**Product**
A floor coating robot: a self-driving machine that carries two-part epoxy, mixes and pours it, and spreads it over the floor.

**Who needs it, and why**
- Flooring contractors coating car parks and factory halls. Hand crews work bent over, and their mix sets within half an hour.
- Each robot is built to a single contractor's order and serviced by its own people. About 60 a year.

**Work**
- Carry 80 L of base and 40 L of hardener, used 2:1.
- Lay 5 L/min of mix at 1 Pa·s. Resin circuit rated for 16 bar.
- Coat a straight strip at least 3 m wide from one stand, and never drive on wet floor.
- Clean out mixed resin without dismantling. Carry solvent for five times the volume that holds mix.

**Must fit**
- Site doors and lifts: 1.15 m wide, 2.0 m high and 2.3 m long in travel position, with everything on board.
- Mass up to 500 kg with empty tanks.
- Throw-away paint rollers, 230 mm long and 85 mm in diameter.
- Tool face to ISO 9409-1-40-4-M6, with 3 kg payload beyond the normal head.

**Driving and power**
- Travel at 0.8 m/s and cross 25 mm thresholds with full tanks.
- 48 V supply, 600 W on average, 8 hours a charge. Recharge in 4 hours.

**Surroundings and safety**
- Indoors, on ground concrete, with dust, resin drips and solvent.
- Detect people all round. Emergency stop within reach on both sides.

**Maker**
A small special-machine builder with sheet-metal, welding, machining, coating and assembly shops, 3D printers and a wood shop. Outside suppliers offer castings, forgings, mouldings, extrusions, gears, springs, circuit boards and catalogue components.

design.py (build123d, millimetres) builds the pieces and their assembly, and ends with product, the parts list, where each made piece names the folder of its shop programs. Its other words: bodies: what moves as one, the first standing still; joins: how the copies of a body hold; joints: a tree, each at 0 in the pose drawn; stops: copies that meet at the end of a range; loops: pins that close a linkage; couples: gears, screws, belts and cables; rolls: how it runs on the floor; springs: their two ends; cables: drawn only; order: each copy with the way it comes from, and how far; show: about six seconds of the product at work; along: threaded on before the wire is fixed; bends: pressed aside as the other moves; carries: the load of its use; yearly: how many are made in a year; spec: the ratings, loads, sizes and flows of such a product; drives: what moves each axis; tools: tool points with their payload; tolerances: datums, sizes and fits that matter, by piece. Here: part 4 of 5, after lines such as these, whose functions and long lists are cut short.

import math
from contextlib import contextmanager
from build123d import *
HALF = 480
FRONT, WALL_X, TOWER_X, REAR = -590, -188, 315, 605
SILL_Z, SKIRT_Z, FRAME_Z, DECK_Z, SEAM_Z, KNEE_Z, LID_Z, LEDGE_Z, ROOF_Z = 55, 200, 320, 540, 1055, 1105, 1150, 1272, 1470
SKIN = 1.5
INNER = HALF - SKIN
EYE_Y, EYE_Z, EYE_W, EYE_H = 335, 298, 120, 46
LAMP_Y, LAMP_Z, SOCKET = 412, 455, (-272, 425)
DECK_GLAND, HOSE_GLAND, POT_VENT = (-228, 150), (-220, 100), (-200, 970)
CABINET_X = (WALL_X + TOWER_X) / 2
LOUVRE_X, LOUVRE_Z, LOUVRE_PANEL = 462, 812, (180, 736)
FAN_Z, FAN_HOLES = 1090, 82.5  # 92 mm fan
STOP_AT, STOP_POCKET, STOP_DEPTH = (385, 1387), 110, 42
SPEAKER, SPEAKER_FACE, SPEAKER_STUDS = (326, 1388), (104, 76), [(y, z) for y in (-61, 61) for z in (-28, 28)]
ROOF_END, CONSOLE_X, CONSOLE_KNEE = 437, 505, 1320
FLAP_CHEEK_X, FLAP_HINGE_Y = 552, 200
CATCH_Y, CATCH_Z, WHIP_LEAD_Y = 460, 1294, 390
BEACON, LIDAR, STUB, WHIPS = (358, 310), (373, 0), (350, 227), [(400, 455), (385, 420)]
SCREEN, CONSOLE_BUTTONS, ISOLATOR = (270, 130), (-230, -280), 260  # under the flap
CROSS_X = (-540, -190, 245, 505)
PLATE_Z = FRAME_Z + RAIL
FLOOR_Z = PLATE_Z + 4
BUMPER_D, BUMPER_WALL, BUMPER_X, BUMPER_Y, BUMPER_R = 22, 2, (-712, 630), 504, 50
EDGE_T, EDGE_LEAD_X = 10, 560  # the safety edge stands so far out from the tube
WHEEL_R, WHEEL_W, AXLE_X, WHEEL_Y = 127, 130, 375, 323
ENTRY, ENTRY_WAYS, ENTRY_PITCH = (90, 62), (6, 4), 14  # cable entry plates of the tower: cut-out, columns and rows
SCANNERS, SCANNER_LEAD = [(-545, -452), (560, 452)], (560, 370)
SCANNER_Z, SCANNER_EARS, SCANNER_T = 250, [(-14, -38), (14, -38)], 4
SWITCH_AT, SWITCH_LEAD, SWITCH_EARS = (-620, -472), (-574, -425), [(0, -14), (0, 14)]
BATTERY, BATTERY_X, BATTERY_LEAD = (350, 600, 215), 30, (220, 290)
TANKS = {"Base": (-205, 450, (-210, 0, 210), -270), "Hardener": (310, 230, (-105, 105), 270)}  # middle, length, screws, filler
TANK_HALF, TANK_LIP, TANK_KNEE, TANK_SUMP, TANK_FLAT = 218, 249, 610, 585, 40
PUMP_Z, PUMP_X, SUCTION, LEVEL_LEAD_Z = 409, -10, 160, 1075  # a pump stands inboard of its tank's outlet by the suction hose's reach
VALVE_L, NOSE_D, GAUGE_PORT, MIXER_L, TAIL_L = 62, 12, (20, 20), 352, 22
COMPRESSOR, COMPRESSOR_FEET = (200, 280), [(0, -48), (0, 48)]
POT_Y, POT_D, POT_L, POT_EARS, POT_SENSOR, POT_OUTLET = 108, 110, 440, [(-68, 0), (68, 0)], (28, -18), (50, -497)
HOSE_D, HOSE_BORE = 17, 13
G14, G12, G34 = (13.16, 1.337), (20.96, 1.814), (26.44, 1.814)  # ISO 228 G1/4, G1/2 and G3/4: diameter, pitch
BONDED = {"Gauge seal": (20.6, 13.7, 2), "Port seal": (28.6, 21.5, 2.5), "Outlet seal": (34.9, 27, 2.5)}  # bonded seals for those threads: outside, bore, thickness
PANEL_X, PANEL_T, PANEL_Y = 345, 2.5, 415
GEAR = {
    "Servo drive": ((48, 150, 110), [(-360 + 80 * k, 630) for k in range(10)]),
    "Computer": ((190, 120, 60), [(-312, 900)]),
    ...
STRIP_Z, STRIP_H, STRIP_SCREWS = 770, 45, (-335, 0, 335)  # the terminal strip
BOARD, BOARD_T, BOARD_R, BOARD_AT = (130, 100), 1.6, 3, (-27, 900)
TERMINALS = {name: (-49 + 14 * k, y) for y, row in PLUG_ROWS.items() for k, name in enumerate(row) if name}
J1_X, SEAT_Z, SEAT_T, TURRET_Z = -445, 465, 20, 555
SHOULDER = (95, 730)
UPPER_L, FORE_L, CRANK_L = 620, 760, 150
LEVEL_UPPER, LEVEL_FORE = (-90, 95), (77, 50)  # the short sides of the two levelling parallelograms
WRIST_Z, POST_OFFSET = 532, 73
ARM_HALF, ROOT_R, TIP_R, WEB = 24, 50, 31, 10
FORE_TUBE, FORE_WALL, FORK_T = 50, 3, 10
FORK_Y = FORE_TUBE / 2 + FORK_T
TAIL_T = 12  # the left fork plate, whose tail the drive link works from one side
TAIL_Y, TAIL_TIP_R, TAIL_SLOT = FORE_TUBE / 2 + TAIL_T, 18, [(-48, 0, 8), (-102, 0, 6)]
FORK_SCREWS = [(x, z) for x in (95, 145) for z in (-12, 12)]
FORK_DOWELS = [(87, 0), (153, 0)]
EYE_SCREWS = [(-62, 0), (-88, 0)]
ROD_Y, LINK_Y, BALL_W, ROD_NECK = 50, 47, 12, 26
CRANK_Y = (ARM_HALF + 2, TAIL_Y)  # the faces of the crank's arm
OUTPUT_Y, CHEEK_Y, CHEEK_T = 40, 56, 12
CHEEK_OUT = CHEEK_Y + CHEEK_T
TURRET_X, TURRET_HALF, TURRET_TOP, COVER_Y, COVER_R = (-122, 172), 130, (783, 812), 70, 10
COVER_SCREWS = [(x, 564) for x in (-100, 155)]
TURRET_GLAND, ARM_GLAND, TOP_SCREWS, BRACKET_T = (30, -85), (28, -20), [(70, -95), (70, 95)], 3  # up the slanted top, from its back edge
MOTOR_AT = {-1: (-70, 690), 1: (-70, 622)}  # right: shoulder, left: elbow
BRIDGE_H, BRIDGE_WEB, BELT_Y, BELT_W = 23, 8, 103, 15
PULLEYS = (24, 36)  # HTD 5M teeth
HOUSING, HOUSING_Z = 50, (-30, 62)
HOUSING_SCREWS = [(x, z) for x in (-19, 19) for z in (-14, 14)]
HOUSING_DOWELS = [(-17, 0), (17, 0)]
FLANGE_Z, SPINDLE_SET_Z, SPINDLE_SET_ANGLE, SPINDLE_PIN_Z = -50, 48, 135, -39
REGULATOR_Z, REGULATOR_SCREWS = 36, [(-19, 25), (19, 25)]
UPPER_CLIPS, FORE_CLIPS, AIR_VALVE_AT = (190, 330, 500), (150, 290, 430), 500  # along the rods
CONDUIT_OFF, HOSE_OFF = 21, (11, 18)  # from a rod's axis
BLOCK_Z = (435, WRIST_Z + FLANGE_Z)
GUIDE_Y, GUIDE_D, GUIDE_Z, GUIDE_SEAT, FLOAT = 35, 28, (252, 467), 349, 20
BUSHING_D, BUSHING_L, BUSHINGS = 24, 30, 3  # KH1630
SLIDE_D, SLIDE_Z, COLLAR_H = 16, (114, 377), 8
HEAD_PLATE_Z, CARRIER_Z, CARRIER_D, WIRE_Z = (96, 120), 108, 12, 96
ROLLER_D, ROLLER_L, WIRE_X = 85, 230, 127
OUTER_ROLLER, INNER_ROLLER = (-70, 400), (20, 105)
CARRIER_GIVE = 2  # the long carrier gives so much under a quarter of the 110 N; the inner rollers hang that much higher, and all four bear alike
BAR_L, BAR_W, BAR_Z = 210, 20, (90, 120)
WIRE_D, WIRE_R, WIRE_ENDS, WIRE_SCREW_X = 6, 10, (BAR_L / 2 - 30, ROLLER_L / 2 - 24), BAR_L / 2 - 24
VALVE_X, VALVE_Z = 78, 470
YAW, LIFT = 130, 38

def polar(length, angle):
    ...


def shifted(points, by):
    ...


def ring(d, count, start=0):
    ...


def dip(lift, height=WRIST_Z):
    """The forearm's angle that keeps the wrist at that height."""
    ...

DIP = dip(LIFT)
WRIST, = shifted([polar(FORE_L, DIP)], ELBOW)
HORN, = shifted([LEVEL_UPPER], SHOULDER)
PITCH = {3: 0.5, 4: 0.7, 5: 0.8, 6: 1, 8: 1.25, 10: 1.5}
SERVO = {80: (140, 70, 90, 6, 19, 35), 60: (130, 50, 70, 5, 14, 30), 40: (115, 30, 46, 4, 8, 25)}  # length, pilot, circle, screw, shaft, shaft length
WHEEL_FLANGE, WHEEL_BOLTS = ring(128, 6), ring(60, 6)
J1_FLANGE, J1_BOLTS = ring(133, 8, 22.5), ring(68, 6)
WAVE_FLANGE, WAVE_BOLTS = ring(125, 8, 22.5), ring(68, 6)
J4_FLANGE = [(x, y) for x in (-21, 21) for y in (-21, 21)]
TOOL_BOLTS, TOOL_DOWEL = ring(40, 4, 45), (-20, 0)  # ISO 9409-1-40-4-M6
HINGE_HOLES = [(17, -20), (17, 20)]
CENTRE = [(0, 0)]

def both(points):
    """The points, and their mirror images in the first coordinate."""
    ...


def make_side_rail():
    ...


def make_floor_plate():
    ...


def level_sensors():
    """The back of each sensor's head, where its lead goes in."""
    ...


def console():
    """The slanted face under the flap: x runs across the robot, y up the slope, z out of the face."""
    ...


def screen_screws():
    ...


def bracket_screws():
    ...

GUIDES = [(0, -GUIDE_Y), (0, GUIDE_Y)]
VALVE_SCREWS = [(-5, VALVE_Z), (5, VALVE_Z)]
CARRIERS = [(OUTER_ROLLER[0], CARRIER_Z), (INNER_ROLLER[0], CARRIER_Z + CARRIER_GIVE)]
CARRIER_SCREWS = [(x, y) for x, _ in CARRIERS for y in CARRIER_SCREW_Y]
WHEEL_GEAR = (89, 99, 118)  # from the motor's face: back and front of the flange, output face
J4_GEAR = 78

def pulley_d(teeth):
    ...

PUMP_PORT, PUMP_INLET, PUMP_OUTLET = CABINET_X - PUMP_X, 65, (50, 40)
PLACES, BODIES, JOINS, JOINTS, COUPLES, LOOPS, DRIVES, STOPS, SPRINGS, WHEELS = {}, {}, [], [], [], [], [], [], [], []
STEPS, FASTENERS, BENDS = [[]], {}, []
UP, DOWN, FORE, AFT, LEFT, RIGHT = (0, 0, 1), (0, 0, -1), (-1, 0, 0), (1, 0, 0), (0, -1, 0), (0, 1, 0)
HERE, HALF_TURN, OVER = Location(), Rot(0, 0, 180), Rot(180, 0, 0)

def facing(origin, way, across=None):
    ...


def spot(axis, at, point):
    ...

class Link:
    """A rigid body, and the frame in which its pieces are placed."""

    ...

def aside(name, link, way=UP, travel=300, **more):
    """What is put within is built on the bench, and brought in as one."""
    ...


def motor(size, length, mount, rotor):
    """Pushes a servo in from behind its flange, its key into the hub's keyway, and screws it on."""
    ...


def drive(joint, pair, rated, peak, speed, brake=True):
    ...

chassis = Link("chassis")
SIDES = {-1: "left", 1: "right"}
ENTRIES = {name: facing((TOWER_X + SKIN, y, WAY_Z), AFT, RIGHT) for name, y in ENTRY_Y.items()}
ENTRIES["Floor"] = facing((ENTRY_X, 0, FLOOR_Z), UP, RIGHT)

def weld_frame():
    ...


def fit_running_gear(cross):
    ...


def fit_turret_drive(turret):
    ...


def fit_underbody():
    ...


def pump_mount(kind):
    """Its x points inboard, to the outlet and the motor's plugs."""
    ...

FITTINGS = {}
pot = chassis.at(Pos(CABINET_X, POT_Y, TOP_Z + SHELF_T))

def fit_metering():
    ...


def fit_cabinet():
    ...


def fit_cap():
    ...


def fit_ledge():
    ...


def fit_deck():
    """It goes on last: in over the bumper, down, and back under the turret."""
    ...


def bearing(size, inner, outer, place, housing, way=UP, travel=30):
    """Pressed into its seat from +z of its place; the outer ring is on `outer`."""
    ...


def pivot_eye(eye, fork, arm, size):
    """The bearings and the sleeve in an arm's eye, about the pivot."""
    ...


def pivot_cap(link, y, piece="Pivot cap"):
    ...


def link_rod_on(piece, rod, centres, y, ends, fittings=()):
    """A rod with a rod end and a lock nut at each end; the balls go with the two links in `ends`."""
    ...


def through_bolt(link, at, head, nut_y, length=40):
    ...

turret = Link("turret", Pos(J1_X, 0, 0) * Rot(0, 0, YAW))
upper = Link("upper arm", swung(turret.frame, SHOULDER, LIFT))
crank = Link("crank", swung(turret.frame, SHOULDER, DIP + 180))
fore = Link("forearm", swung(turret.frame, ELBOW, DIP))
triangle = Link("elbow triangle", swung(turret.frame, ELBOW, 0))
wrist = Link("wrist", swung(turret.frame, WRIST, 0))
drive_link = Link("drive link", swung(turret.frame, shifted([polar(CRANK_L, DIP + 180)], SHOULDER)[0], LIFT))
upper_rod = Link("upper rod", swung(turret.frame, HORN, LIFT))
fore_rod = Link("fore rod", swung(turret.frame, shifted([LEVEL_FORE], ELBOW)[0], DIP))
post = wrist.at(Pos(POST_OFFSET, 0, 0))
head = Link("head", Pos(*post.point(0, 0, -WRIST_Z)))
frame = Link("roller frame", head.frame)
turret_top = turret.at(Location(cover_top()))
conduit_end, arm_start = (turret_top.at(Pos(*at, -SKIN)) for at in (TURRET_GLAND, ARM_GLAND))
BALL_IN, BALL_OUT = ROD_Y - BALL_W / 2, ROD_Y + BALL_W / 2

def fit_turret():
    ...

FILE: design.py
def fit_arm():
    tip, eye = upper.at(Pos(UPPER_L, 0, 0)), fore.at(Pos(FORE_L, 0, 0))
    pivot_eye(tip, fore, "Upper arm-1", 32004)
    # At both pivots the pin goes through the bearings first, and the fork is closed round it from the two sides
    fore.put("Elbow pin", facing((0, TAIL_Y, 0), LEFT, AFT) * HALF_TURN, RIGHT, 130)
    with aside("forearm", fore, RIGHT, 90):
        fore.put("Forearm")
        plug = fore.put("Forearm plug", HERE, FORE, 110)
        JOINS.extend([pin, plug, "press"] for pin in fore.row("Dowel 8x70", "y", -FORK_Y, FORK_DOWELS, 1, 80))
        fore.put("Tail plate", Pos(0, TAIL_Y - TAIL_T, 0), RIGHT)
        fore.screws("Button", 6, 25, "y", TAIL_Y, FORK_SCREWS, 1)
        end = eye.put("Wrist eye", HERE, AFT, 80)
        for side in SIDES:
            eye.screws("Button", 6, 16, "y", side * FORE_TUBE / 2, EYE_SCREWS, side)
        pivot_eye(eye, wrist, end, 6004)
    fore.put("Fork plate", Pos(0, -FORK_Y, 0), LEFT)
    fore.screws("Button", 6, 25, "y", -FORK_Y, FORK_SCREWS, -1)
    pivot_cap(fore, TAIL_Y, "Dark pivot cap")
    fore.put("Triangle sleeve", facing((0, -FORK_Y, 0), LEFT), LEFT, 50)
    with aside("elbow triangle", triangle, LEFT, 40):
        plate = triangle.put("Elbow triangle", Pos(0, -CHEEK_Y, 0))
        bearing(6804, fore, triangle, facing((0, -CHEEK_Y - 9, 0), RIGHT), plate)
    fore.put("Bearing spacer", facing((0, -CHEEK_Y - 9, 0), LEFT), LEFT, 20)
    pivot_cap(fore, -CHEEK_OUT - 1)

    spindle = head.at(Pos(0, 0, WRIST_Z))
    clocked = spindle.at(Rot(0, 0, SPINDLE_SET_ANGLE))
    mount = post.at(Pos(0, 0, HOUSING_Z[1] + J4_GEAR) * OVER * Rot(0, 0, 90))
    rotor = Link("head rotor", mount.frame)
    wrist.put("Wrist pin", facing((0, FORK_Y, 0), LEFT, AFT) * HALF_TURN, RIGHT, 100)
    for side in SIDES:
        wrist.put("Bearing spacer", facing((0, side * (ARM_HALF - 3), 0), (0, side, 0)), (0, side, 0), 25)
    with aside("wrist", wrist, RIGHT, 90):
        housing = post.put("Wrist housing")
        for side in SIDES:
            JOINS.extend([pin, housing, "press"] for pin in post.row("Dowel 6x20", "y", side * (HOUSING / 2 - 11), HOUSING_DOWELS, side, 25))
        bearing(6804, spindle, post, Pos(0, 0, HOUSING_Z[0] + 7) * OVER, housing)
        spindle.put("Spindle sleeve", Pos(0, 0, HOUSING_Z[0] + 7), UP, 100)
        bearing(6804, spindle, post, Pos(0, 0, 27), housing, UP, 50)
        spindle.put("Spindle", HERE, UP, 130)
        flange = spindle.put("Tool flange", HERE, DOWN)
        spindle.put("Cross pin", facing((0, -25, SPINDLE_PIN_Z), RIGHT), LEFT, 70, ["Spindle-1", flange], "press")
        _, hub, out = mount.fit([mount.add("J4 gearbox"), rotor.add("J4 gearbox input"), clocked.add("J4 gearbox output", Pos(0, 0, HOUSING_Z[1] + J4_GEAR) * OVER)], DOWN)
        post.screws("Cap", 4, 16, "z", HOUSING_Z[1] + 8, J4_FLANGE, 1)
        clocked.screws("Set", 6, 8, "x", 12.5, [(0, SPINDLE_SET_Z)], 1)
        pair = motor(40, 16, mount, rotor)
        wrist.put("Left wrist plate", Pos(0, FORK_Y - FORK_T, 0), RIGHT)
        post.screws("Cap", 5, 20, "y", FORK_Y, HOUSING_SCREWS, 1)
    wrist.put("Right wrist plate", Pos(0, -FORK_Y, 0), LEFT)
    post.screws("Cap", 5, 20, "y", -FORK_Y, HOUSING_SCREWS, -1)
    for side in SIDES:
        pivot_cap(wrist, side * FORK_Y)

    link_rod_on("Drive link", drive_link, UPPER_L, LINK_Y, (crank, fore))
    crank.put("Link spacer", facing((CRANK_L, CRANK_Y[1], 0), RIGHT), AFT, 40)
    through_bolt(crank, (CRANK_L, 0), LINK_Y + BALL_W / 2, CRANK_Y[0])
    fore.put("Link spacer", facing((-CRANK_L, TAIL_Y, 0), RIGHT), FORE, 40)
    through_bolt(fore, (-CRANK_L, 0), LINK_Y + BALL_W / 2, TAIL_Y - TAIL_T)
    link_rod_on("Upper rod", upper_rod, UPPER_L, -ROD_Y, (turret, triangle), [("Hose clip", along) for along in UPPER_CLIPS])
    through_bolt(turret, HORN, -CHEEK_OUT, -BALL_IN)
    through_bolt(triangle, LEVEL_UPPER, -CHEEK_OUT, -BALL_IN)
    link_rod_on("Fore rod", fore_rod, FORE_L, -ROD_Y, (triangle, wrist), [*(("Hose clip", along) for along in FORE_CLIPS), ("Air valve", AIR_VALVE_AT)])
    through_bolt(triangle, LEVEL_FORE, -CHEEK_OUT, -BALL_IN)
    wrist.put("Rod spacer", facing((LEVEL_FORE[0], -FORK_Y, LEVEL_FORE[1]), LEFT), AFT, 40)
    wrist.screws("Cap", 8, 30, "y", -BALL_OUT, [LEVEL_FORE], -1)
    regulator = post.at(facing((HOUSING / 2, 0, REGULATOR_Z), AFT, RIGHT))
    regulator.fit([regulator.add("Air regulator"), regulator.add("Air fittings")])
    post.screws("Cap", 4, 30, "x", HOUSING / 2 + 20, REGULATOR_SCREWS, 1)

    fore.joint("elbow pivot", upper, axis=LEFT)
    triangle.joint("triangle pivot", fore, axis=LEFT)
    wrist.joint("wrist level", fore, axis=LEFT)
    # The rod ends are ball joints, which the linkage works as hinges
    for rod, y, (on, pivot), (far, pin) in ((drive_link, LINK_Y, (crank, 0), (fore, UPPER_L)), (upper_rod, -ROD_Y, (turret, 0), (triangle, UPPER_L)), (fore_rod, -ROD_Y, (wrist, FORE_L), (triangle, 0))):
        rod.joint(rod.name + " pivot", on, (pivot, y, 0), LEFT)
        LOOPS.append({"between": [rod.name, far.name], "at": rod.point(pin, y, 0), "axis": rod.way(LEFT)})
    spindle.joint("J4 head", wrist, range=[-180, 180])
    rotor.joint(rotor.name, wrist, axis=DOWN)
    COUPLES.append({"follows": rotor.name, "drive": "J4 head", "ratio": 50, "between": [hub, out], "unit": True})
    drive("J4 head", pair, 14, 28, 90)

    with aside("gland bracket", turret, UP, 80):
        bracket = turret.put("Gland bracket")
        turret_top.clinch(4, bracket, "z", -SKIN - BRACKET_T, TOP_SCREWS, -1)
        turret.clinch(4, bracket, "x", TURRET_X[0] + 2 + BRACKET_T, bracket_screws(), 1)
        arm_start.panel_fitting(["Small gland"], 22, BRACKET_T, 20)
        conduit_end.panel_fitting(["Conduit gland"], 28, BRACKET_T, 20)
    turret.screws("Button", 4, 8, "x", TURRET_X[0], bracket_screws(), -1)
    for s in SIDES:
        turret.put("Left turret cover" if s > 0 else "Right turret cover", HERE, (0, s, 0), 90)
        turret.screws("Button", 4, 8, "y", s * TURRET_HALF, COVER_SCREWS, s)
    turret_top.screws("Button", 4, 8, "z", 0, TOP_SCREWS, 1)


def fit_head():
    with aside("head", head, DOWN, 60):
        block = head.put("Head block")
        head.put("Tool dowel", Pos(*TOOL_DOWEL, BLOCK_Z[1] - 9), to=[block], join="press")
        for x, y in GUIDES:
            head.put("Stop pin", Pos(x, y, SLIDE_Z[1] + FLOAT), DOWN, 60, [block], "press")
            with aside(f"guide {SIDES[y // GUIDE_Y]}", head, DOWN, 140):
                guide = head.put("Guide tube", Pos(x, y, 0))
                for k in reversed(range(BUSHINGS)):
                    head.put("Ball bushing", Pos(x, y, GUIDE_Z[0] + k * BUSHING_L), DOWN, 100, [guide], "press")
                with aside(f"slide {SIDES[y // GUIDE_Y]}", frame, UP, 380):
                    frame.put("Slide rod", Pos(x, y, 0))
                    collar = frame.put("Slide collar", Pos(x, y, SLIDE_Z[1] - COLLAR_H))
                    frame.screws("Cap", 5, 12, "z", SLIDE_Z[1] - 5.2, [(x, y)], 1)
                spring = head.put("Float spring", Pos(x, y, SLIDE_Z[1]), UP, 150)
            head.screws("Set", 6, 8, "y", math.copysign(GUIDE_Y + GUIDE_D / 2 + 8, y), [(0, BLOCK_Z[0] + 16)], y // GUIDE_Y)
            SPRINGS.append({"copy": spring, "from": [head.name, head.point(x, y, GUIDE_Z[1])], "to": [frame.name, head.point(x, y, SLIDE_Z[1])]})
    head.screws("Cap", 6, 40, "z", BLOCK_Z[1] - 28, TOOL_BOLTS, -1)
    frame.joint("float", head, (0, 0, GUIDE_SEAT), kind="slide", range=[-FLOAT, FLOAT], after={"J2 shoulder": 5}, holds_by="load")
    STOPS.extend([{"joint": "float", "at": -FLOAT, "between": [collar, guide]}, {"joint": "float", "at": FLOAT, "between": [collar, "Stop pin-2"]}])
    head.put("Valve arm", HERE, AFT)
    head.put("Dispensing valve", Pos(VALVE_X, 0, VALVE_Z), AFT)
    head.screws("Cap", 4, 80, "x", VALVE_X + 20, VALVE_SCREWS, 1)
    head.put("Nozzle", Pos(VALVE_X, 0, VALVE_Z), DOWN, 20)
    with aside("roller frame", frame, DOWN, 40):
        frame.put("Head plate")
        for piece, (x, z) in zip(("Long carrier", "Short carrier"), CARRIERS):
            frame.put(piece, Pos(x, 0, z), RIGHT, 520)
        frame.screws("Cap", 5, 12, "z", HEAD_PLATE_Z[1], CARRIER_SCREWS, 1)
        for (x, y), raised in ((INNER_ROLLER, CARRIER_GIVE), (OUTER_ROLLER, 0)):
            for s in SIDES:
                bar = frame.at(Pos(x, s * y, raised))
                roller = Link(f"roller {len(PLACES.get('Roller', [])) + 1}", bar.frame)
                with aside(roller.name, bar, (0, s, 0), 400):
                    bar.put("Roller bar")
                    bar.put("Roller wire", HERE, AFT)
                    roller.put("Roller", facing((0, 0, ROLLER_D / 2), AFT), FORE)
                    bar.put("Roller wire", HALF_TURN, FORE)
                    bar.row("Thumb screw", "y", BAR_W / 2, both([(WIRE_SCREW_X, WIRE_Z)]), 1, 20)
                bar.screws("Cap", 5, 12, "z", BAR_Z[1], CENTRE, 1)
                roller.joint(roller.name, frame, (0, 0, ROLLER_D / 2), AFT)
    frame.screws("Cap", 8, 25, "z", HEAD_PLATE_Z[0] + 9, GUIDES, -1)


axle = fit_running_gear(weld_frame())
fit_turret_drive(turret)
fit_underbody()
fit_metering()
fit_cabinet()
fit_cap()
fit_ledge()
fit_turret()
fit_arm()
fit_head()
fit_deck()


# ======================================================================== cables and hoses
#
# 48 V, 100 A: battery (51.2 V, 100 Ah) - 25 mm2 leads - 125 A fuse - two contactors in series - terminal strip - ten drives of 25 A, 60 A peak.
#   A second lead from the fuse feeds the strip's unswitched blocks, for the converter and the charging socket (30 A).
#   Each way of the strip has its own fuse: 32 A for a drive, 40 A for the socket, 15 A for the converter's input, 6 A for each 24 V load.
#   Leads: 25 mm2 on through the contactors to the strip, 2 x 4 to a drive, 2 x 6 to the socket, 2 x 1.5 to the converter and 2 x 2.5 from it.
#   The key switch, through the strip, wakes the battery's management board.
# 24 V, 20 A: converter - terminal strip - computer, motion controller, router, safety relay, I/O board, brakes and sensors.
# Each motor has its own drive, which also switches its brake: one cable for power and brake, one for the encoder.
#   Wheels and J1: 20 A, 2.5 mm2. J2, J3 and pumps: 11 A, 1.5 mm2. J4: 3 A, 0.5 mm2. The arm's cables run inside the two conduits.
# Motion controller: a CAN bus runs from drive to drive, and an RS-485 line through the terminal strip to the I/O board.
# Safety controller: a pair of inputs each for the two scanners, the stop buttons, the safety edges and the bumper switch, and one for the reset button.
#   Over the bus it reads the wheels' and the arm's motion, and picks the scanners' fields, with the head's place cut out; sideways it allows 0.3 m/s.
#   Beside the body a scanner misses at most 60 beyond the bumper, less than a leg; the safety edges cover that strip.
#   A stop is of category 1: the drives brake at 0.2 g, under the 0.27 g that lifts a wheel; then the safety relay drops.
# Safety relay: drops both contactors and the drives' torque, and breaks the leads of compressor, flush valve and air valve.
#   The flush pot then vents through the front wall, and the dispensing valve's spring shuts it.
# I/O board: switches lamps, beacon, speaker, fans, compressor, flush valve and air valve; reads the three level sensors and the start button.
# Each pump's drive reads that component's pressure sensor, and stops both pumps at 15 bar, before a relief valve opens and spoils the ratio.
# Computer: lidar, depth cameras, touch screen, motion controller, router. Router: the three antennas.
# The fans blow filtered air into the tower, and every lead from the wet side or from below comes in through a membrane.
# Resin: tanks - pumps (to 4 and 2 L/min, 16 bar) - injection valves - manifold - mixer - hose - dispensing valve.
#   Epoxy of 1 Pa s at 6 L/min needs 9.5 bar: 5.5 in the hoses, 3 in the mixer, 1 in the valves. At 2 Pa s the pumps give 4.7 L/min.
#   Pressure hoses: antistatic PTFE liner under a braid, 13 x 17, 40 bar, least bend radius 50. The mixer and the arm's 3.5 m hold 0.5 L; the flush pot holds 4 L.
# Air, 5 bar: compressor - air valve - regulator - dispensing valve; and compressor - flush pot, whose solvent clears manifold, mixer, hose and valve.

CABLES = []
SHEATH, POWER, SIGNAL, RESIN, AIR = "black rubber", "#d9661f plastic", "#3c7d4a plastic", "#d8d4dc plastic", "#2f62c4 plastic"


def laid(link, d, *corners, bend=4):
    """Straight runs, joined by bends of so many diameters."""
    spots = [Vector(*p) for p in corners]
    ways = [(b - a).normalized() for a, b in zip(spots, spots[1:])]
    through = [(spots[0], ways[0])]
    for corner, before, after in zip(spots[1:], ways, ways[1:]):
        back = bend * d * math.tan(math.radians(before.get_angle(after)) / 2)
        if back > 0.5:
            through += [(corner - before * back, before), (corner + after * back, after)]
    return [[link.name, link.point(*p), link.way(way)] for p, way in through + [(spots[-1], ways[-1])]]


def held(link, at, way):
    """A free loop passes this point."""
    return [[link.name, link.point(*at), link.way(way)]]


def cable(d, finish, through):
    CABLES.append({"d": d, "finish": finish, "through": through})


def wire(d, finish, *corners, bend=4):
    cable(d, finish, laid(chassis, d, *corners, bend=bend))


def socket(name, k=0, across=0, row=-1, out=40):
    """A plug on the face of a control unit, and the first corner of its lead."""
    (_, high, deep), places = GEAR[name]
    y, z = places[k][0] + across, places[k][1] + row * 0.3 * high
    return [(PANEL_X + deep, y, z), (PANEL_X + 115 + out, y, z)]


def block(y, row, out):
    """The same on the terminal strip."""
    return [(x, y, STRIP_Z + 10 * row) for x in (PANEL_X + STRIP_H, PANEL_X + 115 + out)]


def terminal(name):
    """And on the I/O board."""
    (y, z), = shifted([TERMINALS[name]], BOARD_AT)
    return [(PANEL_X + 20, y, z), (PANEL_X + 140 + 3 * list(TERMINALS).index(name), y, z)]


PIERCED = {name: [] for name in ENTRIES}


def entry(name, d, way=None):
    """Where a lead passes an entry plate: by that column and row, or by the next free way."""
    columns, rows = ENTRY_WAYS
    column, row = way or divmod(len(PIERCED[name]), columns)[::-1]
    at = ENTRY_PITCH * (column - (columns - 1) / 2), ENTRY_PITCH * ((rows - 1) / 2 - row)
    PIERCED[name].append((at, d))
    return tuple((ENTRIES[name] * Pos(*at, 0)).position)


def forward(d, start, x, plate="Deck"):
    """Down the tower, through its front wall, and on to x in the cabinet or under the deck."""
    _, y, z = entry(plate, d)
    back, across, _ = start[-1]
    return [*start, (back, across, z + 80), (back, y, z), (x, y, z)]


def guarded(name, across):
    """An output of the I/O board goes through a contact of the safety relay. Returns the start of its lead from there."""
    wire(4, SHEATH, *terminal(name), *socket("Safety relay", 0, across, 1, 30)[::-1])
    return socket("Safety relay", 0, across, out=30)


def motor_leads(k, size):
    """Diameter, sheath, start and lay of a drive's power and encoder cables."""
    return [(d, finish, socket("Servo drive", k, 9 * s, out=45 + 3 * k), s) for d, finish, s in (({80: 9, 60: 7.5, 40: 5}[size], POWER, -1), (4.5, SIGNAL, 1))]


def side_plug(size, lay):
    """How far behind a small servo's flange its power or encoder plug sits."""
    return SERVO[size][0] - 31 + 17 * lay


def lay_supply():
    leads = ((10, SHEATH, (-6, 0), block(303, -1, 100)), (10, "#b3231b plastic", (6, 0), socket("Fuse holder", out=90)), (4, SHEATH, (0, 9), block(240, -1, 75)))
    for row, (d, finish, offset, end) in enumerate(leads, 1):
        (y, z), (x, way, _) = shifted([offset], BATTERY_LEAD)[0], entry("Floor", d, (5, row))
        wire(d, finish, (BATTERY_X + 130, y, z), (x, y, z), (x, way, z), (x, way, 420), (*end[1][:2], 540), *end[::-1])
    for start, end in ((socket("Fuse holder", row=1), socket("Contactor", 0, row=1)), (socket("Contactor", 0, out=10), socket("Contactor", 1, 12, out=10))):
        wire(10, "#b3231b plastic", *start, *end[::-1], bend=3.5)
    feeds = [(9, socket("Servo drive", k, row=1)) for k in range(10)] + [(10, socket("Contactor", 1, -12, 1, 60)), (5, terminal("supply")), (4, terminal("bus"))]
    feeds += [(5, socket(name, 0, -8)) for name in ("Computer", "Motion controller", "Router", "Safety controller", "Safety relay")]
    feeds += [(8, socket("Converter", 0, -8)), (8, socket("Fuse holder", 0, 9, 1, 110)), (7, socket("Converter", 0, 8)), (4, socket("Contactor", 0, -16)), (4, socket("Contactor", 1, -3))]
    for d, (plug, corner) in feeds:
        wire(d, SHEATH, plug, corner, *block(corner[1], 1 if plug[2] > STRIP_Z else -1, corner[0] - PANEL_X - 115)[::-1])
    links = [(socket("Servo drive", k, 14, 1, 20), socket("Servo drive", k + 1, -14, 1, 20)) for k in range(9)]
    links += [(socket("Motion controller", 0, 8, out=25), socket("Servo drive", 0, -14, 1, 25))]
    links += [(socket("Computer", 0, across, out=out), socket(name, 0, 14, out=out)) for name, across, out in (("Motion controller", 80, 10), ("Router", 68, 60))]
    links += [(socket("Safety controller", 0, 15, 1, 10), socket("Safety relay", 0, -15, 1, 10)), (socket("Safety relay", 0, -15, out=20), socket("Servo drive", 9, 14, 1, 20))]
    links += [(socket("Safety controller", 0, -15, 1, 65), socket("Motion controller", 0, 0, 1, 65))]
    for start, end in links:
        wire(4, SIGNAL, *start, *end[::-1])
    *run, turn = forward(11, block(398, -1, 115), -290)
    wire(11, SHEATH, *run, turn, (turn[0], 200, 498), (turn[0], SOCKET[0], 498), (-480, *SOCKET), (FRONT + 22, *SOCKET))


def lay_chassis_motors():
    plug = WHEEL_Y - WHEEL_GEAR[2] - SERVO[80][0] - 14
    for k, s in enumerate(SIDES):
        for d, finish, start, lay in motor_leads(k, 80):
            x, y = -AXLE_X + 16 * lay, s * (plug - 38)
            run = forward(d, start, x + 30 * k)
            wire(d, finish, *run, (run[-1][0], 230, run[-1][2]), (run[-1][0], 230, 262), (x, y, 262), (x, y, WHEEL_R), (x, s * plug, WHEEL_R))
        for d, finish, start, lay in motor_leads(4 + k, 80):
            x, y, way = 16 * lay, s * (plug - 28), entry("Floor", d, (1 + 2 * k + (lay > 0), 0))[:2]
            down = laid(chassis, d, *start, (*start[1][:2], 490), (*way, 420), (*way, 335))
            cable(d, finish, down + laid(axle, d, (x, y, 200), (x, y, WHEEL_R), (x, s * plug, WHEEL_R), bend=3))
    for d, finish, start, lay in motor_leads(2, 80):
        run = forward(d, start, J1_X + 16 * lay)
        x, _, z = run[-1]
        wire(d, finish, *run, (x, 230, z), (x, 230, 262), (x, 0, 262), (x, 0, SEAT_Z - SERVO[80][0] - 14))
    for k, kind in zip((3, 9), TANKS):
        for d, finish, start, lay in motor_leads(k, 60):
            plug, before = (pump_mount(kind).point(out, 0, -side_plug(60, lay)) for out in (40, 75))
            wire(d, finish, *forward(d, start, 0, "Pump"), before, plug)

def lay_fittings():
    for s, side in SIDES.items():
        over = [] if s > 0 else [(-310, 200, 500), (-310, -300, 500)]
        run = forward(5, terminal(side + " lamp"), -310)
        wire(5, SHEATH, *run, *over, (-540, s * LAMP_Y, LAMP_Z), (FRONT, s * LAMP_Y, LAMP_Z))
        run, y = forward(5, socket("Computer", 0, 40 + 12 * s), -310), s * (EYE_Y + 25)
        wire(5, SHEATH, *run, *over, (-490, y, 420), (-490, y, EYE_Z), (CROSS_X[0] - 14, y, EYE_Z))
        wire(3, SHEATH, *terminal(side + " fan"), (LOUVRE_X + 30, s * 420, 990), (LOUVRE_X + 30, s * 465, 1010), (LOUVRE_X + 30, s * 465, FAN_Z - 46))
    (x, y), over = SCANNERS[0], [(-325, 200, 500), (-325, -300, 500)]
    wire(5, SHEATH, *forward(5, socket("Safety controller", 0, 0), -325), *over, (-470, -375, 420), (-470, -375, 280), (x, -375, 275), (x - 8, y, 275), (x - 8, y, SCANNER_Z))
    (x, y), start = SCANNERS[1], socket("Safety controller", 0, 8, out=70)
    wire(5, SHEATH, *start, (*start[1][:2], 520), (*SCANNER_LEAD, 420), (*SCANNER_LEAD, 295), (x + 8, y, 295), (x + 8, y, SCANNER_Z))
    start, z, edge = socket("Safety controller", 0, -15, out=85), PLATE_Z - 20, BUMPER_X[1] + BUMPER_D / 2 + EDGE_T / 2
    wire(5, SHEATH, *start, (*start[1][:2], 520), (EDGE_LEAD_X, 0, 420), (EDGE_LEAD_X, 0, z), (edge, 0, z), (edge, 0, PLATE_Z - 4), bend=3)  # one core pair to each edge
    (x, y), z = SWITCH_LEAD, PLATE_Z - 20
    wire(4, SHEATH, *forward(4, socket("Safety controller", 0, 14, out=55), -325), *over, (x, y, 420), (x, y, z), (SWITCH_AT[0], y, z), (SWITCH_AT[0], SWITCH_AT[1] + 8.5, z))

    def to_cap(d, start, y, *end):
        wire(d, SHEATH, *start, (*start[1][:2], 1060), (410, y, 1200), *end)

    for s in SIDES:
        y = s * (INNER - STOP_DEPTH + SKIN - 40)
        to_cap(5, socket("Safety controller", 0, 7 * s, 1), y - 30 * s, (STOP_AT[0], y - 30 * s, STOP_AT[1]), (STOP_AT[0], y, STOP_AT[1]))
    for d, start, (x, y), stem_l in ((4, terminal("beacon"), BEACON, 14), (7, socket("Computer", 0, 60, 1), LIDAR, 0), (3, socket("Router", 0, 0, 1), STUB, 10)):
        to_cap(d, start, y, (x + 12, y, 1320), (x, y, 1420), (x, y, ROOF_Z - stem_l))
    to_cap(4, terminal("speaker"), SPEAKER[0], (410, *SPEAKER), (TOWER_X + 30, *SPEAKER))
    desk = console()
    for d, start, across, deep in ((6, socket("Computer", 0, 20, 1), 60, 24), (4, terminal("start"), CONSOLE_BUTTONS[0], 32), (4, socket("Safety controller", 0, 0, 1), CONSOLE_BUTTONS[1], 32), (4, block(215, 1, 55), ISOLATOR, 40)):
        to_cap(d, start, across, *(tuple(desk.from_local_coords((across, 0, -depth))) for depth in (deep + 30, deep)))
    for k, (x, y) in enumerate(WHIPS):
        hole, out, gap, z = WHIP_LEAD_Y - 2 + 4 * k, CONSOLE_X + 16, FLAP_CHEEK_X - 3.5, 1330 + 5 * k
        to_cap(3, socket("Router", 0, 16 * k - 8, 1), hole, (410, hole, CATCH_Z), (out, hole, CATCH_Z), (gap, 430, z), (gap, HALF + 4, z), (470, HALF + 4, 1440), (435, HALF + 4, ROOF_Z + 6), (x + 12, y, ROOF_Z + 4))
    for name, (x, y) in level_sensors().items():
        start = terminal(name + " level")
        wire(4, SHEATH, *start, (start[1][0], y, LEVEL_LEAD_Z), (x, y, LEVEL_LEAD_Z))
    for k, kind in zip((3, 9), TANKS):
        x, y, z = FITTINGS[kind + " gauge"].point(0, 0, 58)
        wire(4, SHEATH, *forward(4, socket("Servo drive", k, out=35), 275, "Pump"), (x, -100, z + 30), (x, y, z + 30), (x, y, z))
    run = forward(4, guarded("compressor", 14), 280, "Pump")
    x, _, z = run[-1]
    wire(4, SHEATH, *run, (x, COMPRESSOR[1], z), (COMPRESSOR[0] + 35, COMPRESSOR[1], z))
    x, y, z = pot.point(POT_OUTLET[0] - TAIL_L, -10, POT_OUTLET[1] + 35)
    wire(4, SHEATH, *forward(4, guarded("flush valve", 7), 150, "Pump"), (150, y - 20, z), (x + 30, y, z), (x, y, z))


def lay_hoses():
    """Resin from the tanks through the pumps to the manifold, and solvent from the flush pot, which the compressor presses out."""
    grip, (out, low) = TAIL_L - 4, POT_OUTLET
    for kind, (middle, *_) in TANKS.items():
        pump, end = pump_mount(kind).at(Pos(0, 0, 4)), FITTINGS[kind].point(0, 0, VALVE_L - grip)
        wire(31, RESIN, (CABINET_X, middle, TANK_SUMP - 62), (CABINET_X, middle, PUMP_Z), pump.point(20 - PUMP_INLET, 0, PUMP_PORT), bend=3)
        _, y, _ = start = pump.point(PUMP_OUTLET[0], 0, PUMP_PORT + PUMP_OUTLET[1] - grip)
        wire(HOSE_D, RESIN, start, (end[0], y, PUMP_Z), (end[0], -150, PUMP_Z), (end[0], -230, end[2]), end)
    (_, y, z), end = pot.point(out - grip, 0, low), FITTINGS["Flush"].point(0, 0, VALVE_L - grip)
    wire(HOSE_D, RESIN, pot.point(out - grip, 0, low), (end[0], y, z), (*end[:2], z), end, bend=3.5)
    (x, y), top, port = COMPRESSOR, FLOOR_Z + SKIN + 146, pot.point(0, 22, low + 15)
    wire(4, AIR, (x, y - 7, top), (x, 200, top), (port[0], 165, port[2]), port)
    # The pot's exhaust rises between the front wall and the base tank, and leaves the cabinet
    lane, (y, z), vent = WALL_X + 20, POT_VENT, pot.point(TAIL_L - out, 0, low + 15)
    wire(4, AIR, vent, (lane, *vent[1:]), (lane, vent[1], z), (lane, y, z), (WALL_X - 5, y, z))


def deck_loop(dx=0, dy=0):
    """From the deck to the turret. It is 710 long between the glands, and J1's ends need 660."""
    x, y = DECK_GLAND[0] + dx, DECK_GLAND[1] + dy
    through = held(chassis, (x, y, DECK_Z + 20), UP) + held(chassis, (x, y + 24, DECK_Z + 350), UP)
    return through + held(conduit_end, (dx, dy, 105), DOWN) + held(conduit_end, (dx, dy, 10), DOWN)


def arm_run(dx=0, dy=0):
    """From the turret along the upper rod, over the elbow and along the fore rod."""
    side = -ROD_Y - CONDUIT_OFF + dy
    through = held(arm_start, (dx, dy, 8), UP) + held(arm_start, (dx, dy, 30), UP) + held(turret, (-30, -45 + dy, 885), (1, -0.3, 0.15))
    for rod, places in ((upper_rod, UPPER_CLIPS), (fore_rod, FORE_CLIPS)):
        through += [point for along in places for point in held(rod, (along, side, 0), AFT)]
        if rod is upper_rod:
            through += held(triangle, (-50, side - 14, 165), (1, 0, 0.1))
    return through


def lay_arm():
    cable(30, SHEATH, deck_loop())
    cable(18, SHEATH, arm_run())
    cores = iter(ring(14, 7) + CENTRE)

    def below(gland, dx, dy):
        x, y, _ = (turret.frame.inverse() * gland.frame * Pos(dx, dy, -10)).position
        return x, y, 750

    def into_turret(d, run, *corners):
        dx, dy = next(cores)
        x, y = DECK_GLAND[0] + dx, DECK_GLAND[1] + dy
        *run, (_, lane, z) = run
        mouth = below(conduit_end, dx, dy)
        return laid(chassis, d, *run, (x, lane, z), (x, y, z), (x, y, DECK_Z - 5)) + deck_loop(dx, dy) + laid(turret, d, (*mouth[:2], 778), mouth, *corners, bend=3)

    for k, side in ((6, -1), (7, 1)):
        x, z = MOTOR_AT[side]
        for d, finish, start, lay in motor_leads(k, 60):
            y = side * (CHEEK_OUT + BRIDGE_H - BRIDGE_WEB - side_plug(60, lay))
            drop = (14 + 6 * side, min(y, 1) - 10 * (y > 1))
            cable(d, finish, into_turret(d, forward(d, start, 0), (-85, drop[1], 750), (*drop, 750), (*drop, z), *([(drop[0], y, z)] if y > 1 else []), (x + 40, y, z)))
    valve = fore_rod.at(Pos(AIR_VALVE_AT, -ROD_Y, 0))
    tail = (*COMPRESSOR, FLOOR_Z + SKIN + 146)
    ends = [(d, finish if lay > 0 else SHEATH, forward(d, start, 0), held(post, (0, -75, HOUSING_Z[1] + J4_GEAR + side_plug(40, lay) - 35), (0, 0.5, 1)) + held(post, (0, -30, HOUSING_Z[1] + J4_GEAR + side_plug(40, lay)), RIGHT))
            for d, finish, start, lay in motor_leads(8, 40)]
    ends += [(4, SHEATH, forward(4, guarded("air valve", 0), 0), held(valve, (-14, -11, 54), (0.5, 1, 0.3))),
             (4, AIR, [tail, (tail[0] + 60, tail[1], tail[2]), (tail[0] + 60, 333, tail[2]), (120, 333, 445), (0, 333, 445)], held(valve, (-10, -12, 28), (0.5, 1, 0.3)))]
    for (d, finish, run, end), (dx, dy) in zip(ends, ring(7.5, 4, 45)):
        mouth = below(arm_start, dx, dy)
        cable(d, SHEATH if finish == SIGNAL else finish, into_turret(d, run, mouth, (*mouth[:2], 778)) + arm_run(dx, dy) + end)
    regulator = post.at(Pos(HOUSING / 2 + 34, 0, REGULATOR_Z))
    cable(4, SHEATH, held(valve, (26, 0, 28), AFT) + held(post, (-10, -95, 75), (1, 0, -0.6)) + held(regulator, (0, -60, 0), RIGHT))
    coupling = held(wrist, (205, -20, -105), DOWN) + held(wrist, (205, -20, -150), DOWN)
    cable(13, SHEATH, coupling)  # the air line's push-in coupling
    cable(6, SHEATH, held(regulator, (0, -56, -34), DOWN) + coupling + held(wrist, (165, -10, -185), (-1, 0.3, 0)) + held(head, (10, 0, VALVE_Z - 120), AFT) + held(head, (VALVE_X - 28, 0, VALVE_Z - 120), AFT))

    # The hose rises beside the conduit, and arches over the turret. From its gland to its first clip it is 830 long; the furthest pose needs 750
    (x, y), start, side = HOSE_GLAND, FITTINGS["Mixer"].point(0, 0, MIXER_L - TAIL_L + 4), -ROD_Y - HOSE_OFF[0]
    hose = laid(chassis, HOSE_D, start, (x - 35, *start[1:]), (x - 35, -260, 476), (x, -120, 476), (x, y, 476), (x, y, DECK_Z + 22), bend=3.1)
    hose += held(chassis, (x + 6, y - 60, DECK_Z + 410), (-0.25, 0.25, 1))
    hose += [point for along in (UPPER_CLIPS[1], UPPER_CLIPS[2]) for point in held(upper_rod, (along, side, HOSE_OFF[1]), AFT)]
    hose += held(triangle, (10, side - 4, 180), (1, 0, -0.15))
    hose += [point for along in FORE_CLIPS for point in held(fore_rod, (along, side, HOSE_OFF[1]), AFT)]
    hose += held(fore_rod, (AIR_VALVE_AT, side - 13, HOSE_OFF[1]), (1, -0.1, 0))
    hose += held(wrist, (150, -70, 110), (1, 0.1, -0.9)) + held(wrist, (270, -50, -150), DOWN) + held(head, (VALVE_X - 85, 125, VALVE_Z - 210), (1, -0.15, 0.1))
    cable(HOSE_D, RESIN, hose + held(head, (VALVE_X, 40, VALVE_Z - 190), LEFT) + held(head, (VALVE_X, 14, VALVE_Z - 190), LEFT))


lay_supply()
lay_chassis_motors()
lay_fittings()
lay_hoses()
lay_arm()

# ======================================================================== what each piece is

PINK, CHARCOAL, GRAPHITE, SLATE = "#e6258a paint", "#34353a paint", "#45484e paint", "#62656b paint"
S235, DC01, ALU, INOX = "mild steel S235", "steel DC01", "aluminium 6061-T6", "stainless steel 304"
ALU_SHEET = "aluminium 5052-H32"  # for skins; it bends round its own thickness
MADE = [
    (S235, CHARCOAL, ["Floor plate", "Side rail", "Cross rail", "Battery bay", "Door lug", "Front axle plate", "Front axle box", "Axle hanger", "Scanner bracket", "Bumper tube", "Turret beam",
                      "Deck post", "Post", "Cabinet rail", "Cabinet tie", "Rear axle box", "Rear axle plate", "Pivot tube", "Pump bracket", "Buffer pad"]),
    (DC01, PINK, ["Front skirt", "Rear skirt", "Battery door", "Deck apron", "Deck top", "Spine", "Lid", "Lid grip", "Louvre panel",
                  "Cap shell", "Cap roof", "Stop pocket", "Flap", "Right turret cover", "Left turret cover", "Deck rib", "Deck ledge"]),
    (ALU_SHEET, PINK, ["Side panel", "Tower shell", "Tower ledge", "Back panel"]),
    (ALU_SHEET, SLATE, ["Front wall"]),
    (DC01, CHARCOAL, ["Turret shell", "Gland bracket", "Pot shelf"]),
    (S235, "zinc steel", ["Latch cam"]),
    ("galvanised steel DX51D", "zinc steel", ["Control panel"]),
    (INOX, "stainless steel", ["Base tank", "Hardener tank", "Tank end", "Base tank rim", "Hardener tank rim", "Base tank cover", "Hardener tank cover", "Tank outlet", "Drip tray", "Manifold", "Long carrier", "Short carrier",
                               "Roller wire", "Slide collar", "Bearing spacer", "Bearing sleeve", "Spindle sleeve", "Triangle sleeve", "Rod spacer", "Link spacer"]),
    (ALU, GRAPHITE, ["Right cheek", "Left cheek", "Crank", "Upper arm", "Forearm", "Fork plate", "Elbow triangle", "Upper rod", "Fore rod", "Wrist eye",
                     "Right wrist plate", "Left wrist plate", "Wrist housing", "Head block", "Valve arm", "Roller bar"]),
    (ALU, "black anodised aluminium", ["Guide tube"]),
    (ALU, "aluminium", ["Turret seat", "Turret base", "Motor bridge", "Shoulder hub", "Forearm plug", "Head plate", "Turret stop"]),
    (ALU, PINK, ["Pivot cap"]),
    ("steel C45", "blackened steel", ["Pivot pin", "Elbow pin", "Wrist pin", "Spindle", "Tool flange"]),
    ("steel C45", GRAPHITE, ["Drive link"]),
    ("structural steel S355", GRAPHITE, ["Tail plate"]),
    ("spring steel", "blackened steel", ["Float spring"]),
    ("FR4", "green plastic", ["IO board"]),
]
PIECES = {name: {"folder": name.lower().replace(" ", "_"), "material": material, "finish": finish} for material, finish, names in MADE for name in names}
PIECES["Dark pivot cap"] = {**PIECES["Pivot cap"], "finish": GRAPHITE}


def threads(d, points, start, end, male=False, pitch=None, axis="z"):
    return [{"male": male, "d": d, "pitch": pitch or PITCH.get(d, 1.5), "from": spot(axis, start, p), "to": spot(axis, end, p)} for p in points]


def stem(d, length, pitch=None):
    return threads(d, CENTRE, 0, -length, True, pitch)


def buy(what, material, *parts):
    """One bought unit; each part is (name, finish, grams) and its threads."""
    for name, finish, grams, *tapped in parts:
        PIECES[name] = {"bought": what, "material": material, "finish": finish, "grams": grams, **({"threads": sum(tapped, [])} if tapped else {})}


BLACK, STEEL, GREY = "black plastic", "steel", "#b9bcc0 plastic"
PIECES.update(FASTENERS)
PIECES.update({name: {"bought": what} for name, what in {
    "Clinch nut M4": "CLINCH M4", "Clinch nut M6": "CLINCH M6", "Lock nut M4": "ISO10511 M4", "Lock nut M8": "ISO7040 M8", "Lock nut M10": "ISO7040 M10", "Thin nut M8": "ISO4035 M8",
    "Fan stud": "STUD M4x35", "Speaker stud": "STUD M4x12", "Standoff": "STANDOFF M3x12", "Door pin": "ISO2338 6x45", "Dowel 6x20": "ISO2338 6x20", "Dowel 6x30": "ISO2338 6x30", "Dowel 8x70": "ISO2338 8x70",
    "Tool dowel": "ISO2338 6x16", "Stop pin": "ISO2338 10x80",
    **{f"Bearing {size} {side} ring": f"BEARING {size}" for size in (6004, 6804) for side in ("inner", "outer")}}.items()})
for size, words, grams in ((80, "750 W, 2.39 N m, 20 A, with 3.2 N m", 3300), (60, "400 W, 1.27 N m, 11 A, with 1.5 N m", 1700), (40, "100 W, 0.32 N m, 3 A, with 0.35 N m", 650)):
    buy(f"servo motor 48 V {words} brake, shaft seal and absolute encoder, {size} mm flange, 3000 rpm", "aluminium", (f"Servo {size}", "#26272a paint", round(0.75 * grams)), (f"Servo {size} rotor", STEEL, round(0.25 * grams)))
buy("planetary gearbox size 110, 40:1, 200 N m, sealed flange output on tapered roller bearings", STEEL,
    ("Wheel gearbox", STEEL, 3900, threads(6, ring(SERVO[80][2], 4, 45), 0, 14)), ("Wheel gearbox input", STEEL, 400), ("Wheel gearbox output", STEEL, 1400, threads(6, WHEEL_BOLTS, WHEEL_GEAR[2], WHEEL_GEAR[2] - 14)))
buy("cycloidal reducer RV-20E, 121:1, 167 N m, main bearing 882 N m, sealed", STEEL,
    ("J1 reducer", "blackened steel", 2400), ("J1 reducer input", STEEL, 250), ("J1 reducer output", STEEL, 2050, threads(10, J1_BOLTS, TURRET_Z - SEAT_Z, TURRET_Z - SEAT_Z - 19)))
buy("strain wave reducer size 32, 120:1, 178 N m, sealed, with cross roller bearing and input shaft", STEEL,
    ("Wave reducer", "blackened steel", 1900), ("Wave generator", STEEL, 450), ("Wave reducer output", STEEL, 1000, threads(8, WAVE_BOLTS, CHEEK_OUT - OUTPUT_Y, CHEEK_OUT - OUTPUT_Y - 17)))
buy("planetary gearbox size 42, 50:1, 14 N m", STEEL, ("J4 gearbox", "#26272a paint", 350, threads(4, ring(SERVO[40][2], 4, 45), 0, 10)), ("J4 gearbox input", STEEL, 40), ("J4 gearbox output", STEEL, 110))
for teeth in PULLEYS:
    buy(f"timing pulley HTD 5M, {teeth} teeth, bore 14 with keyway", "aluminium", (f"Pulley {teeth}T", "aluminium", 4 * teeth, threads(5, CENTRE, pulley_d(teeth) / 2, 7, axis="x")))
for name, length in (("Shoulder belt", 490), ("Elbow belt", 545)):
    buy(f"toothed belt HTD {length}-5M-15", "rubber", (name, "black rubber", 30))
for hand in ("Left", "Right"):
    buy(f"mecanum wheel 254 mm, {hand.lower()} hand, 250 kg, 8 polyurethane rollers on ball bearings", STEEL, (f"{hand}-hand mecanum wheel", "#4c4a48 paint", 8200))
    buy(PIECES[f"{hand}-hand mecanum wheel"]["bought"], "polyurethane", (f"{hand}-hand mecanum roller", "#6d655e plastic", 350))
buy("rod end ISO 12240-4, M8 male, maintenance-free", STEEL, ("Rod end", "blackened steel", 30, threads(8, CENTRE, 14, 42, True, axis="x")), ("Rod end ball", STEEL, 8))
buy("tapered roller bearing 32004 X, 20 x 42 x 15, C0 27 kN, greased, with a 1 mm sealing ring", STEEL, ("Bearing 32004 inner ring", STEEL, 70), ("Bearing 32004 outer ring", STEEL, 36))
buy("knurled thumb screw DIN 653, M3 x 12", "stainless steel", ("Thumb screw", "stainless steel", 2.8, stem(3, 12)))
buy("rubber buffer 50 x 50 with a stud M10 x 28, 170 N/mm", "rubber", ("Axle buffer", "black rubber", 150, threads(10, CENTRE, 28, 0, True)))
buy("polyurethane buffer ring 24 x 15 x 9", "polyurethane", ("Stop ring", BLACK, 2.7))  # drawn as it sits, stretched by 1 over the screw's head
buy("safety edge, self-adhesive, 10 high, with 8k2 end resistor, cut to length", "EPDM rubber", ("Safety edge", "black rubber", 380))
buy("slotted spring pin ISO 8752, 5 x 50", "spring steel", ("Cross pin", "blackened steel", 4.9))
buy("linear ball bushing KH1630, sealed", STEEL, ("Ball bushing", STEEL, 28))
buy("linear shaft 16 h6 x 255, hardened and ground, ends tapped M8 and M5", STEEL,
    ("Slide rod", "blackened steel", 392, threads(8, CENTRE, SLIDE_Z[0], SLIDE_Z[0] + 19), threads(5, CENTRE, SLIDE_Z[1] - COLLAR_H, SLIDE_Z[1] - COLLAR_H - 12)))
buy("spacer sleeve 8 x 4.3 x 4", "stainless steel", ("Cover spacer", "stainless steel", 1.1))
for kind, grams in (("Base", 8), ("Hardener", 6)):
    buy("self-adhesive closed-cell polyethylene foam tape 12 x 6", "foam", (kind + " tank seal", "black rubber", grams))
buy("flanged bush 20 x 24 x 12, oil-filled bronze", "sintered bronze", ("Axle bush", "bronze", 19))
buy("shoulder screw 6 x 6, M5", STEEL, ("Shoulder screw", STEEL, 5, threads(5, CENTRE, -6, -12, True)))
buy("torque hinge 60 x 52, 4 N m, with a stop at 105 degrees", "zinc",
    ("Hinge leaf", BLACK, 60, threads(4, [(-out, along) for out, along in HINGE_HOLES], 0, 5.5)), ("Hinge flap", BLACK, 55, threads(4, HINGE_HOLES, 0, 5.5)))
buy("quarter-turn latch with handle, detents and stops", "zinc", ("Latch", "chrome", 70, stem(22, 9)), ("Latch handle", "#8d9094 paint", 45, threads(5, CENTRE, -12, -2)))
for d in (12, 22, 25, 28):
    buy(f"thin panel nut M{d} x 1.5", "brass", (f"Panel nut M{d}", "zinc steel", d // 2, threads(d, CENTRE, 0, 4)))
buy("LiFePO4 battery 51.2 V 100 Ah with management board, protection, thermistors and plug", STEEL, ("Battery", "#2b3f66 paint", 48000))
buy("safety laser scanner 24 V 4 W, 270 degrees", "plastic", ("Scanner", BLACK, 450))
buy("depth camera 24 V 3 W", "plastic", ("Depth camera", BLACK, 180))
buy("navigation lidar 24 V 9 W, 360 degrees, with inertial unit", "aluminium", ("Lidar", BLACK, 830, threads(4, ring(56, 3), 0, 9)))
buy("spring-rod limit switch, two opening contacts", "plastic", ("Bumper switch", BLACK, 90))
buy("emergency stop button 22 mm, two opening contacts", "plastic", ("Stop button", "#e8b400 plastic", 50, stem(22, 40)), ("Stop mushroom", "#c0281e plastic", 15))
buy("push button 22 mm, green", "plastic", ("Start button", "green plastic", 30, stem(22, 32)))
buy("push button 22 mm, blue", "plastic", ("Reset button", "blue plastic", 30, stem(22, 32)))
buy("key switch 22 mm, wakes the battery", "plastic", ("Main switch", BLACK, 60, stem(22, 40)))
buy("signal beacon 24 V 2 W on a folding stem", "plastic", ("Beacon", "aluminium", 180, stem(22, 14)), ("Beacon lens", "#ffe44a plastic", 60))
buy("stub antenna 2.4 GHz", "plastic", ("Stub antenna", BLACK, 20, stem(12, 10)))
buy("whip antenna on a magnet foot", STEEL, ("Whip antenna", "#55565a paint", 55))
buy("voice alarm speaker 24 V 5 W", "plastic", ("Speaker", "#6b6870 plastic", 220))
buy("touch screen 10 inch, 24 V 8 W", "plastic", ("Touch screen", BLACK, 900, threads(4, screen_screws(), 0, 7.5)))
buy("magnetic catch", "plastic", ("Flap catch", BLACK, 70, threads(4, both([(9, 0)]), 0, 10)))
buy("LED work lamp 24 V 18 W with bracket", "aluminium", ("Work lamp", "#26272a paint", 330, threads(5, [(0, -16), (0, 16)], 0, 10)), ("Lamp glass", "#c9ccd4 plastic", 20))
buy("charging socket 58 V 30 A with cap", "plastic", ("Charge socket", BLACK, 80, stem(28, 22)))
buy("conduit gland M28 for 30 mm conduit", "plastic", ("Conduit gland", BLACK, 25, stem(28, 10)))
buy("conduit gland M22 for 12 to 18 mm", "plastic", ("Small gland", BLACK, 14, stem(22, 10)))
buy("hose gland M25 for 17 mm", "plastic", ("Hose gland", BLACK, 16, stem(25, 10)))
buy("fan 92 x 25, 24 V 3 W, with guard and filter pad", "plastic", ("Fan", BLACK, 110))
buy("filter mat G3, 8 thick, with a self-adhesive border", "felt", ("Filter mat", "#55565a plastic", 16))
buy("terminal strip: bridged copper terminal blocks on a DIN rail, 125 A, with a fuse in each way", "plastic", ("Terminal strip", GREY, 2200))
for name, hole, grams in (("Sheet", "12 x 1.5", 0.5), ("Plate", "12 x 4", 0.7), ("Battery", "30 x 3", 1.7), ("Hose", "22 x 1.5", 1)):
    buy(f"grommet for a hole of {hole}", "EPDM rubber", (name + " grommet", "black rubber", grams))
for name, hole, grams in (("Sheet", "12 x 1.5", 0.8), ("Plate", "12 x 4", 1.1)):
    buy(f"membrane grommet IP65 for a hole of {hole}", "EPDM rubber", (name + " lead seal", "black rubber", grams))
for name in ENTRIES:
    buy("push-in cable entry plate IP65, 24 membranes, for a cut-out of 90 x 62", "EPDM rubber", (name + " entry plate", "black rubber", 50))
buy("edge trim for 1.5 mm sheet, cut to length", "PVC", ("Wall edge trim", BLACK, 7))
for name, what, finish, grams in (
        ("Servo drive", "servo drive 48 V, 25 A, 60 A peak, CANopen, safe torque off, brake output", "#2a2b2e paint", 620), ("Computer", "fanless industrial computer 24 V 35 W", "aluminium", 1600),
        ("Motion controller", "motion controller 24 V 6 W, with CAN and RS-485 ports", GREY, 400), ("Router", "industrial wireless router 24 V 5 W", "#2a2b2e paint", 350),
        ("Safety controller", "programmable safety controller 24 V 4 W, 20 safe inputs, with field switching and speed monitoring", "#e8b400 plastic", 320),
        ("Safety relay", "two-channel safety relay 24 V 3 W, seven contacts", "#e8b400 plastic", 280), ("Converter", "DC converter 48 V to 24 V, 480 W, fused", "aluminium", 1300),
        ("Contactor", "DC contactor 150 A with precharge, coil 24 V 2 W", BLACK, 450), ("Fuse holder", "fuse holder with 125 A fuse", BLACK, 180)):
    buy(what, "aluminium" if name in ("Servo drive", "Computer", "Router", "Converter") else "plastic", (name, finish, grams))
buy("gear metering pump 4 cm3 a turn, 16 bar, with coupling, relief valve and hose tails", "stainless steel", ("Metering pump", "stainless steel", 2600, threads(5, ring(SERVO[60][2], 4, 45), 0, 11)), ("Pump shaft", STEEL, 260))
buy("ball valve G3/4 with strainer and hose tail", "stainless steel", ("Ball valve", "stainless steel", 380, threads(G34[0], CENTRE, 16, 0, True, G34[1])))
buy("injection check valve G1/2 with hose tail", "stainless steel", ("Check valve", "stainless steel", 200, stem(G12[0], 14, G12[1])))
buy("injection check valve G1/2 with hose tail and gauge port G1/4", "stainless steel",
    ("Injection valve", "stainless steel", 210, stem(G12[0], 14, G12[1]), threads(G14[0], [(0, GAUGE_PORT[0])], GAUGE_PORT[1], GAUGE_PORT[1] - 11, pitch=G14[1], axis="y")))
buy("static mixer G1/2, 24 elements of 13 mm, with hose tail", "stainless steel", ("Static mixer", "stainless steel", 420, stem(G12[0], 14, G12[1])))
buy("pressure sensor G1/4, 25 bar, 4-20 mA", "stainless steel", ("Pressure sensor", "stainless steel", 80, stem(G14[0], 12, G14[1])))
for name, size, grams in zip(BONDED, ("G1/4", "G1/2", "G3/4"), (2.5, 5, 7)):
    buy(f"bonded seal {size}, a stainless washer with a PTFE lip", "stainless steel", (name, "stainless steel", grams))
buy("ultrasonic level sensor M22, 24 V", "plastic", ("Level sensor", "#d97a1e plastic", 70, stem(22, 20)))
buy("flanged filler neck 100 mm with gasket and vented cap", "HDPE", ("Filler cap", BLACK, 260, threads(4, ring(132, 4, 45), 0, 9.5)))
buy("diaphragm air compressor 24 V 40 W, 5 bar, with pressure switch", "aluminium", ("Air compressor", "aluminium", 1300))
buy("pressure pot 4 L for flushing solvent, 6 bar, with filler cap, safety valve, level sensor, exhaust port, and air and outlet solenoid valves 24 V 7 W", "stainless steel", ("Flush pot", "stainless steel", 3400))
buy("solenoid air valve 3/2, 24 V 2 W, on a 22 mm pipe clip", "aluminium", ("Air valve", "#3a3c41 paint", 140))
buy("clip for 22 mm pipe, with holders for conduit and hose", "PA6", ("Hose clip", BLACK, 4))
buy("air regulator with push-in fittings", "plastic", ("Air regulator", BLACK, 60), ("Air fittings", "#3a46a8 plastic", 25))
buy("needle valve for dispensing, 16 bar, opened by air and shut by a spring", "aluminium", ("Dispensing valve", "#3a3c41 paint", 420, threads(12, CENTRE, -146, -133)))
buy("throw-away nozzle M12 x 1.5 for that valve, with needle seat and hose tail", "PP", ("Nozzle", "#4b9db3 plastic", 30, threads(12, CENTRE, -146, -136, True)))
buy("paint roller 230 x 85 with end caps", "plastic", ("Roller", "#2f7f9b plastic", 180))


def reach(swing, radius, height=WRIST_Z):
    """Joint values that turn the turret by swing, and stand the head square at that radius."""
    out, up = radius - POST_OFFSET - SHOULDER[0], height - SHOULDER[1]
    far = math.hypot(out, up)
    lift = math.degrees(math.atan2(up, out) + math.acos((UPPER_L ** 2 + far ** 2 - FORE_L ** 2) / (2 * UPPER_L * far)))
    return {"J1 turret": swing, "J2 shoulder": round(lift - LIFT, 2), "J3 elbow": round(dip(lift, height) - DIP, 2), "J4 head": -swing}


def stroke(swing, turns):
    ahead, start = polar(WRIST[0] + POST_OFFSET, YAW)
    across = ahead * math.tan(math.radians(YAW + swing))
    rolled = round(math.degrees((start - across) / (ROLLER_D / 2)))
    return {**reach(swing, math.hypot(ahead, across), WRIST_Z + 2), **{f"roller {k}": rolled for k in (1, 2, 3, 4)}, "base pump": 2 * turns, "hardener pump": turns}


SHOW = [{"move": stroke(swing, 90 * k), "seconds": 0.45, "steady": True} for k, swing in enumerate((8, 20, 35, 50, 65, 80, 92, 100), 1)]
SHOW += [{"move": {**reach(100, WRIST[0] + POST_OFFSET, WRIST_Z + 150), "float": -FLOAT}, "seconds": 0.6}, {"move": {"roll": 230}, "seconds": 0.8},
         {"move": reach(0, WRIST[0] + POST_OFFSET, WRIST_Z + 150), "seconds": 1.4}, {"move": {**reach(0, WRIST[0] + POST_OFFSET, WRIST_Z + 2), "float": 0}, "seconds": 0.5}]


def copies(name, piece):
    return [place * piece for place in PLACES[name]]


if __name__ == "__main__":
    assembly = Compound(children=[
        *copies("Floor plate", make_floor_plate()),  # Floor plate
        *copies("Side rail", make_side_rail()),  # Side rail
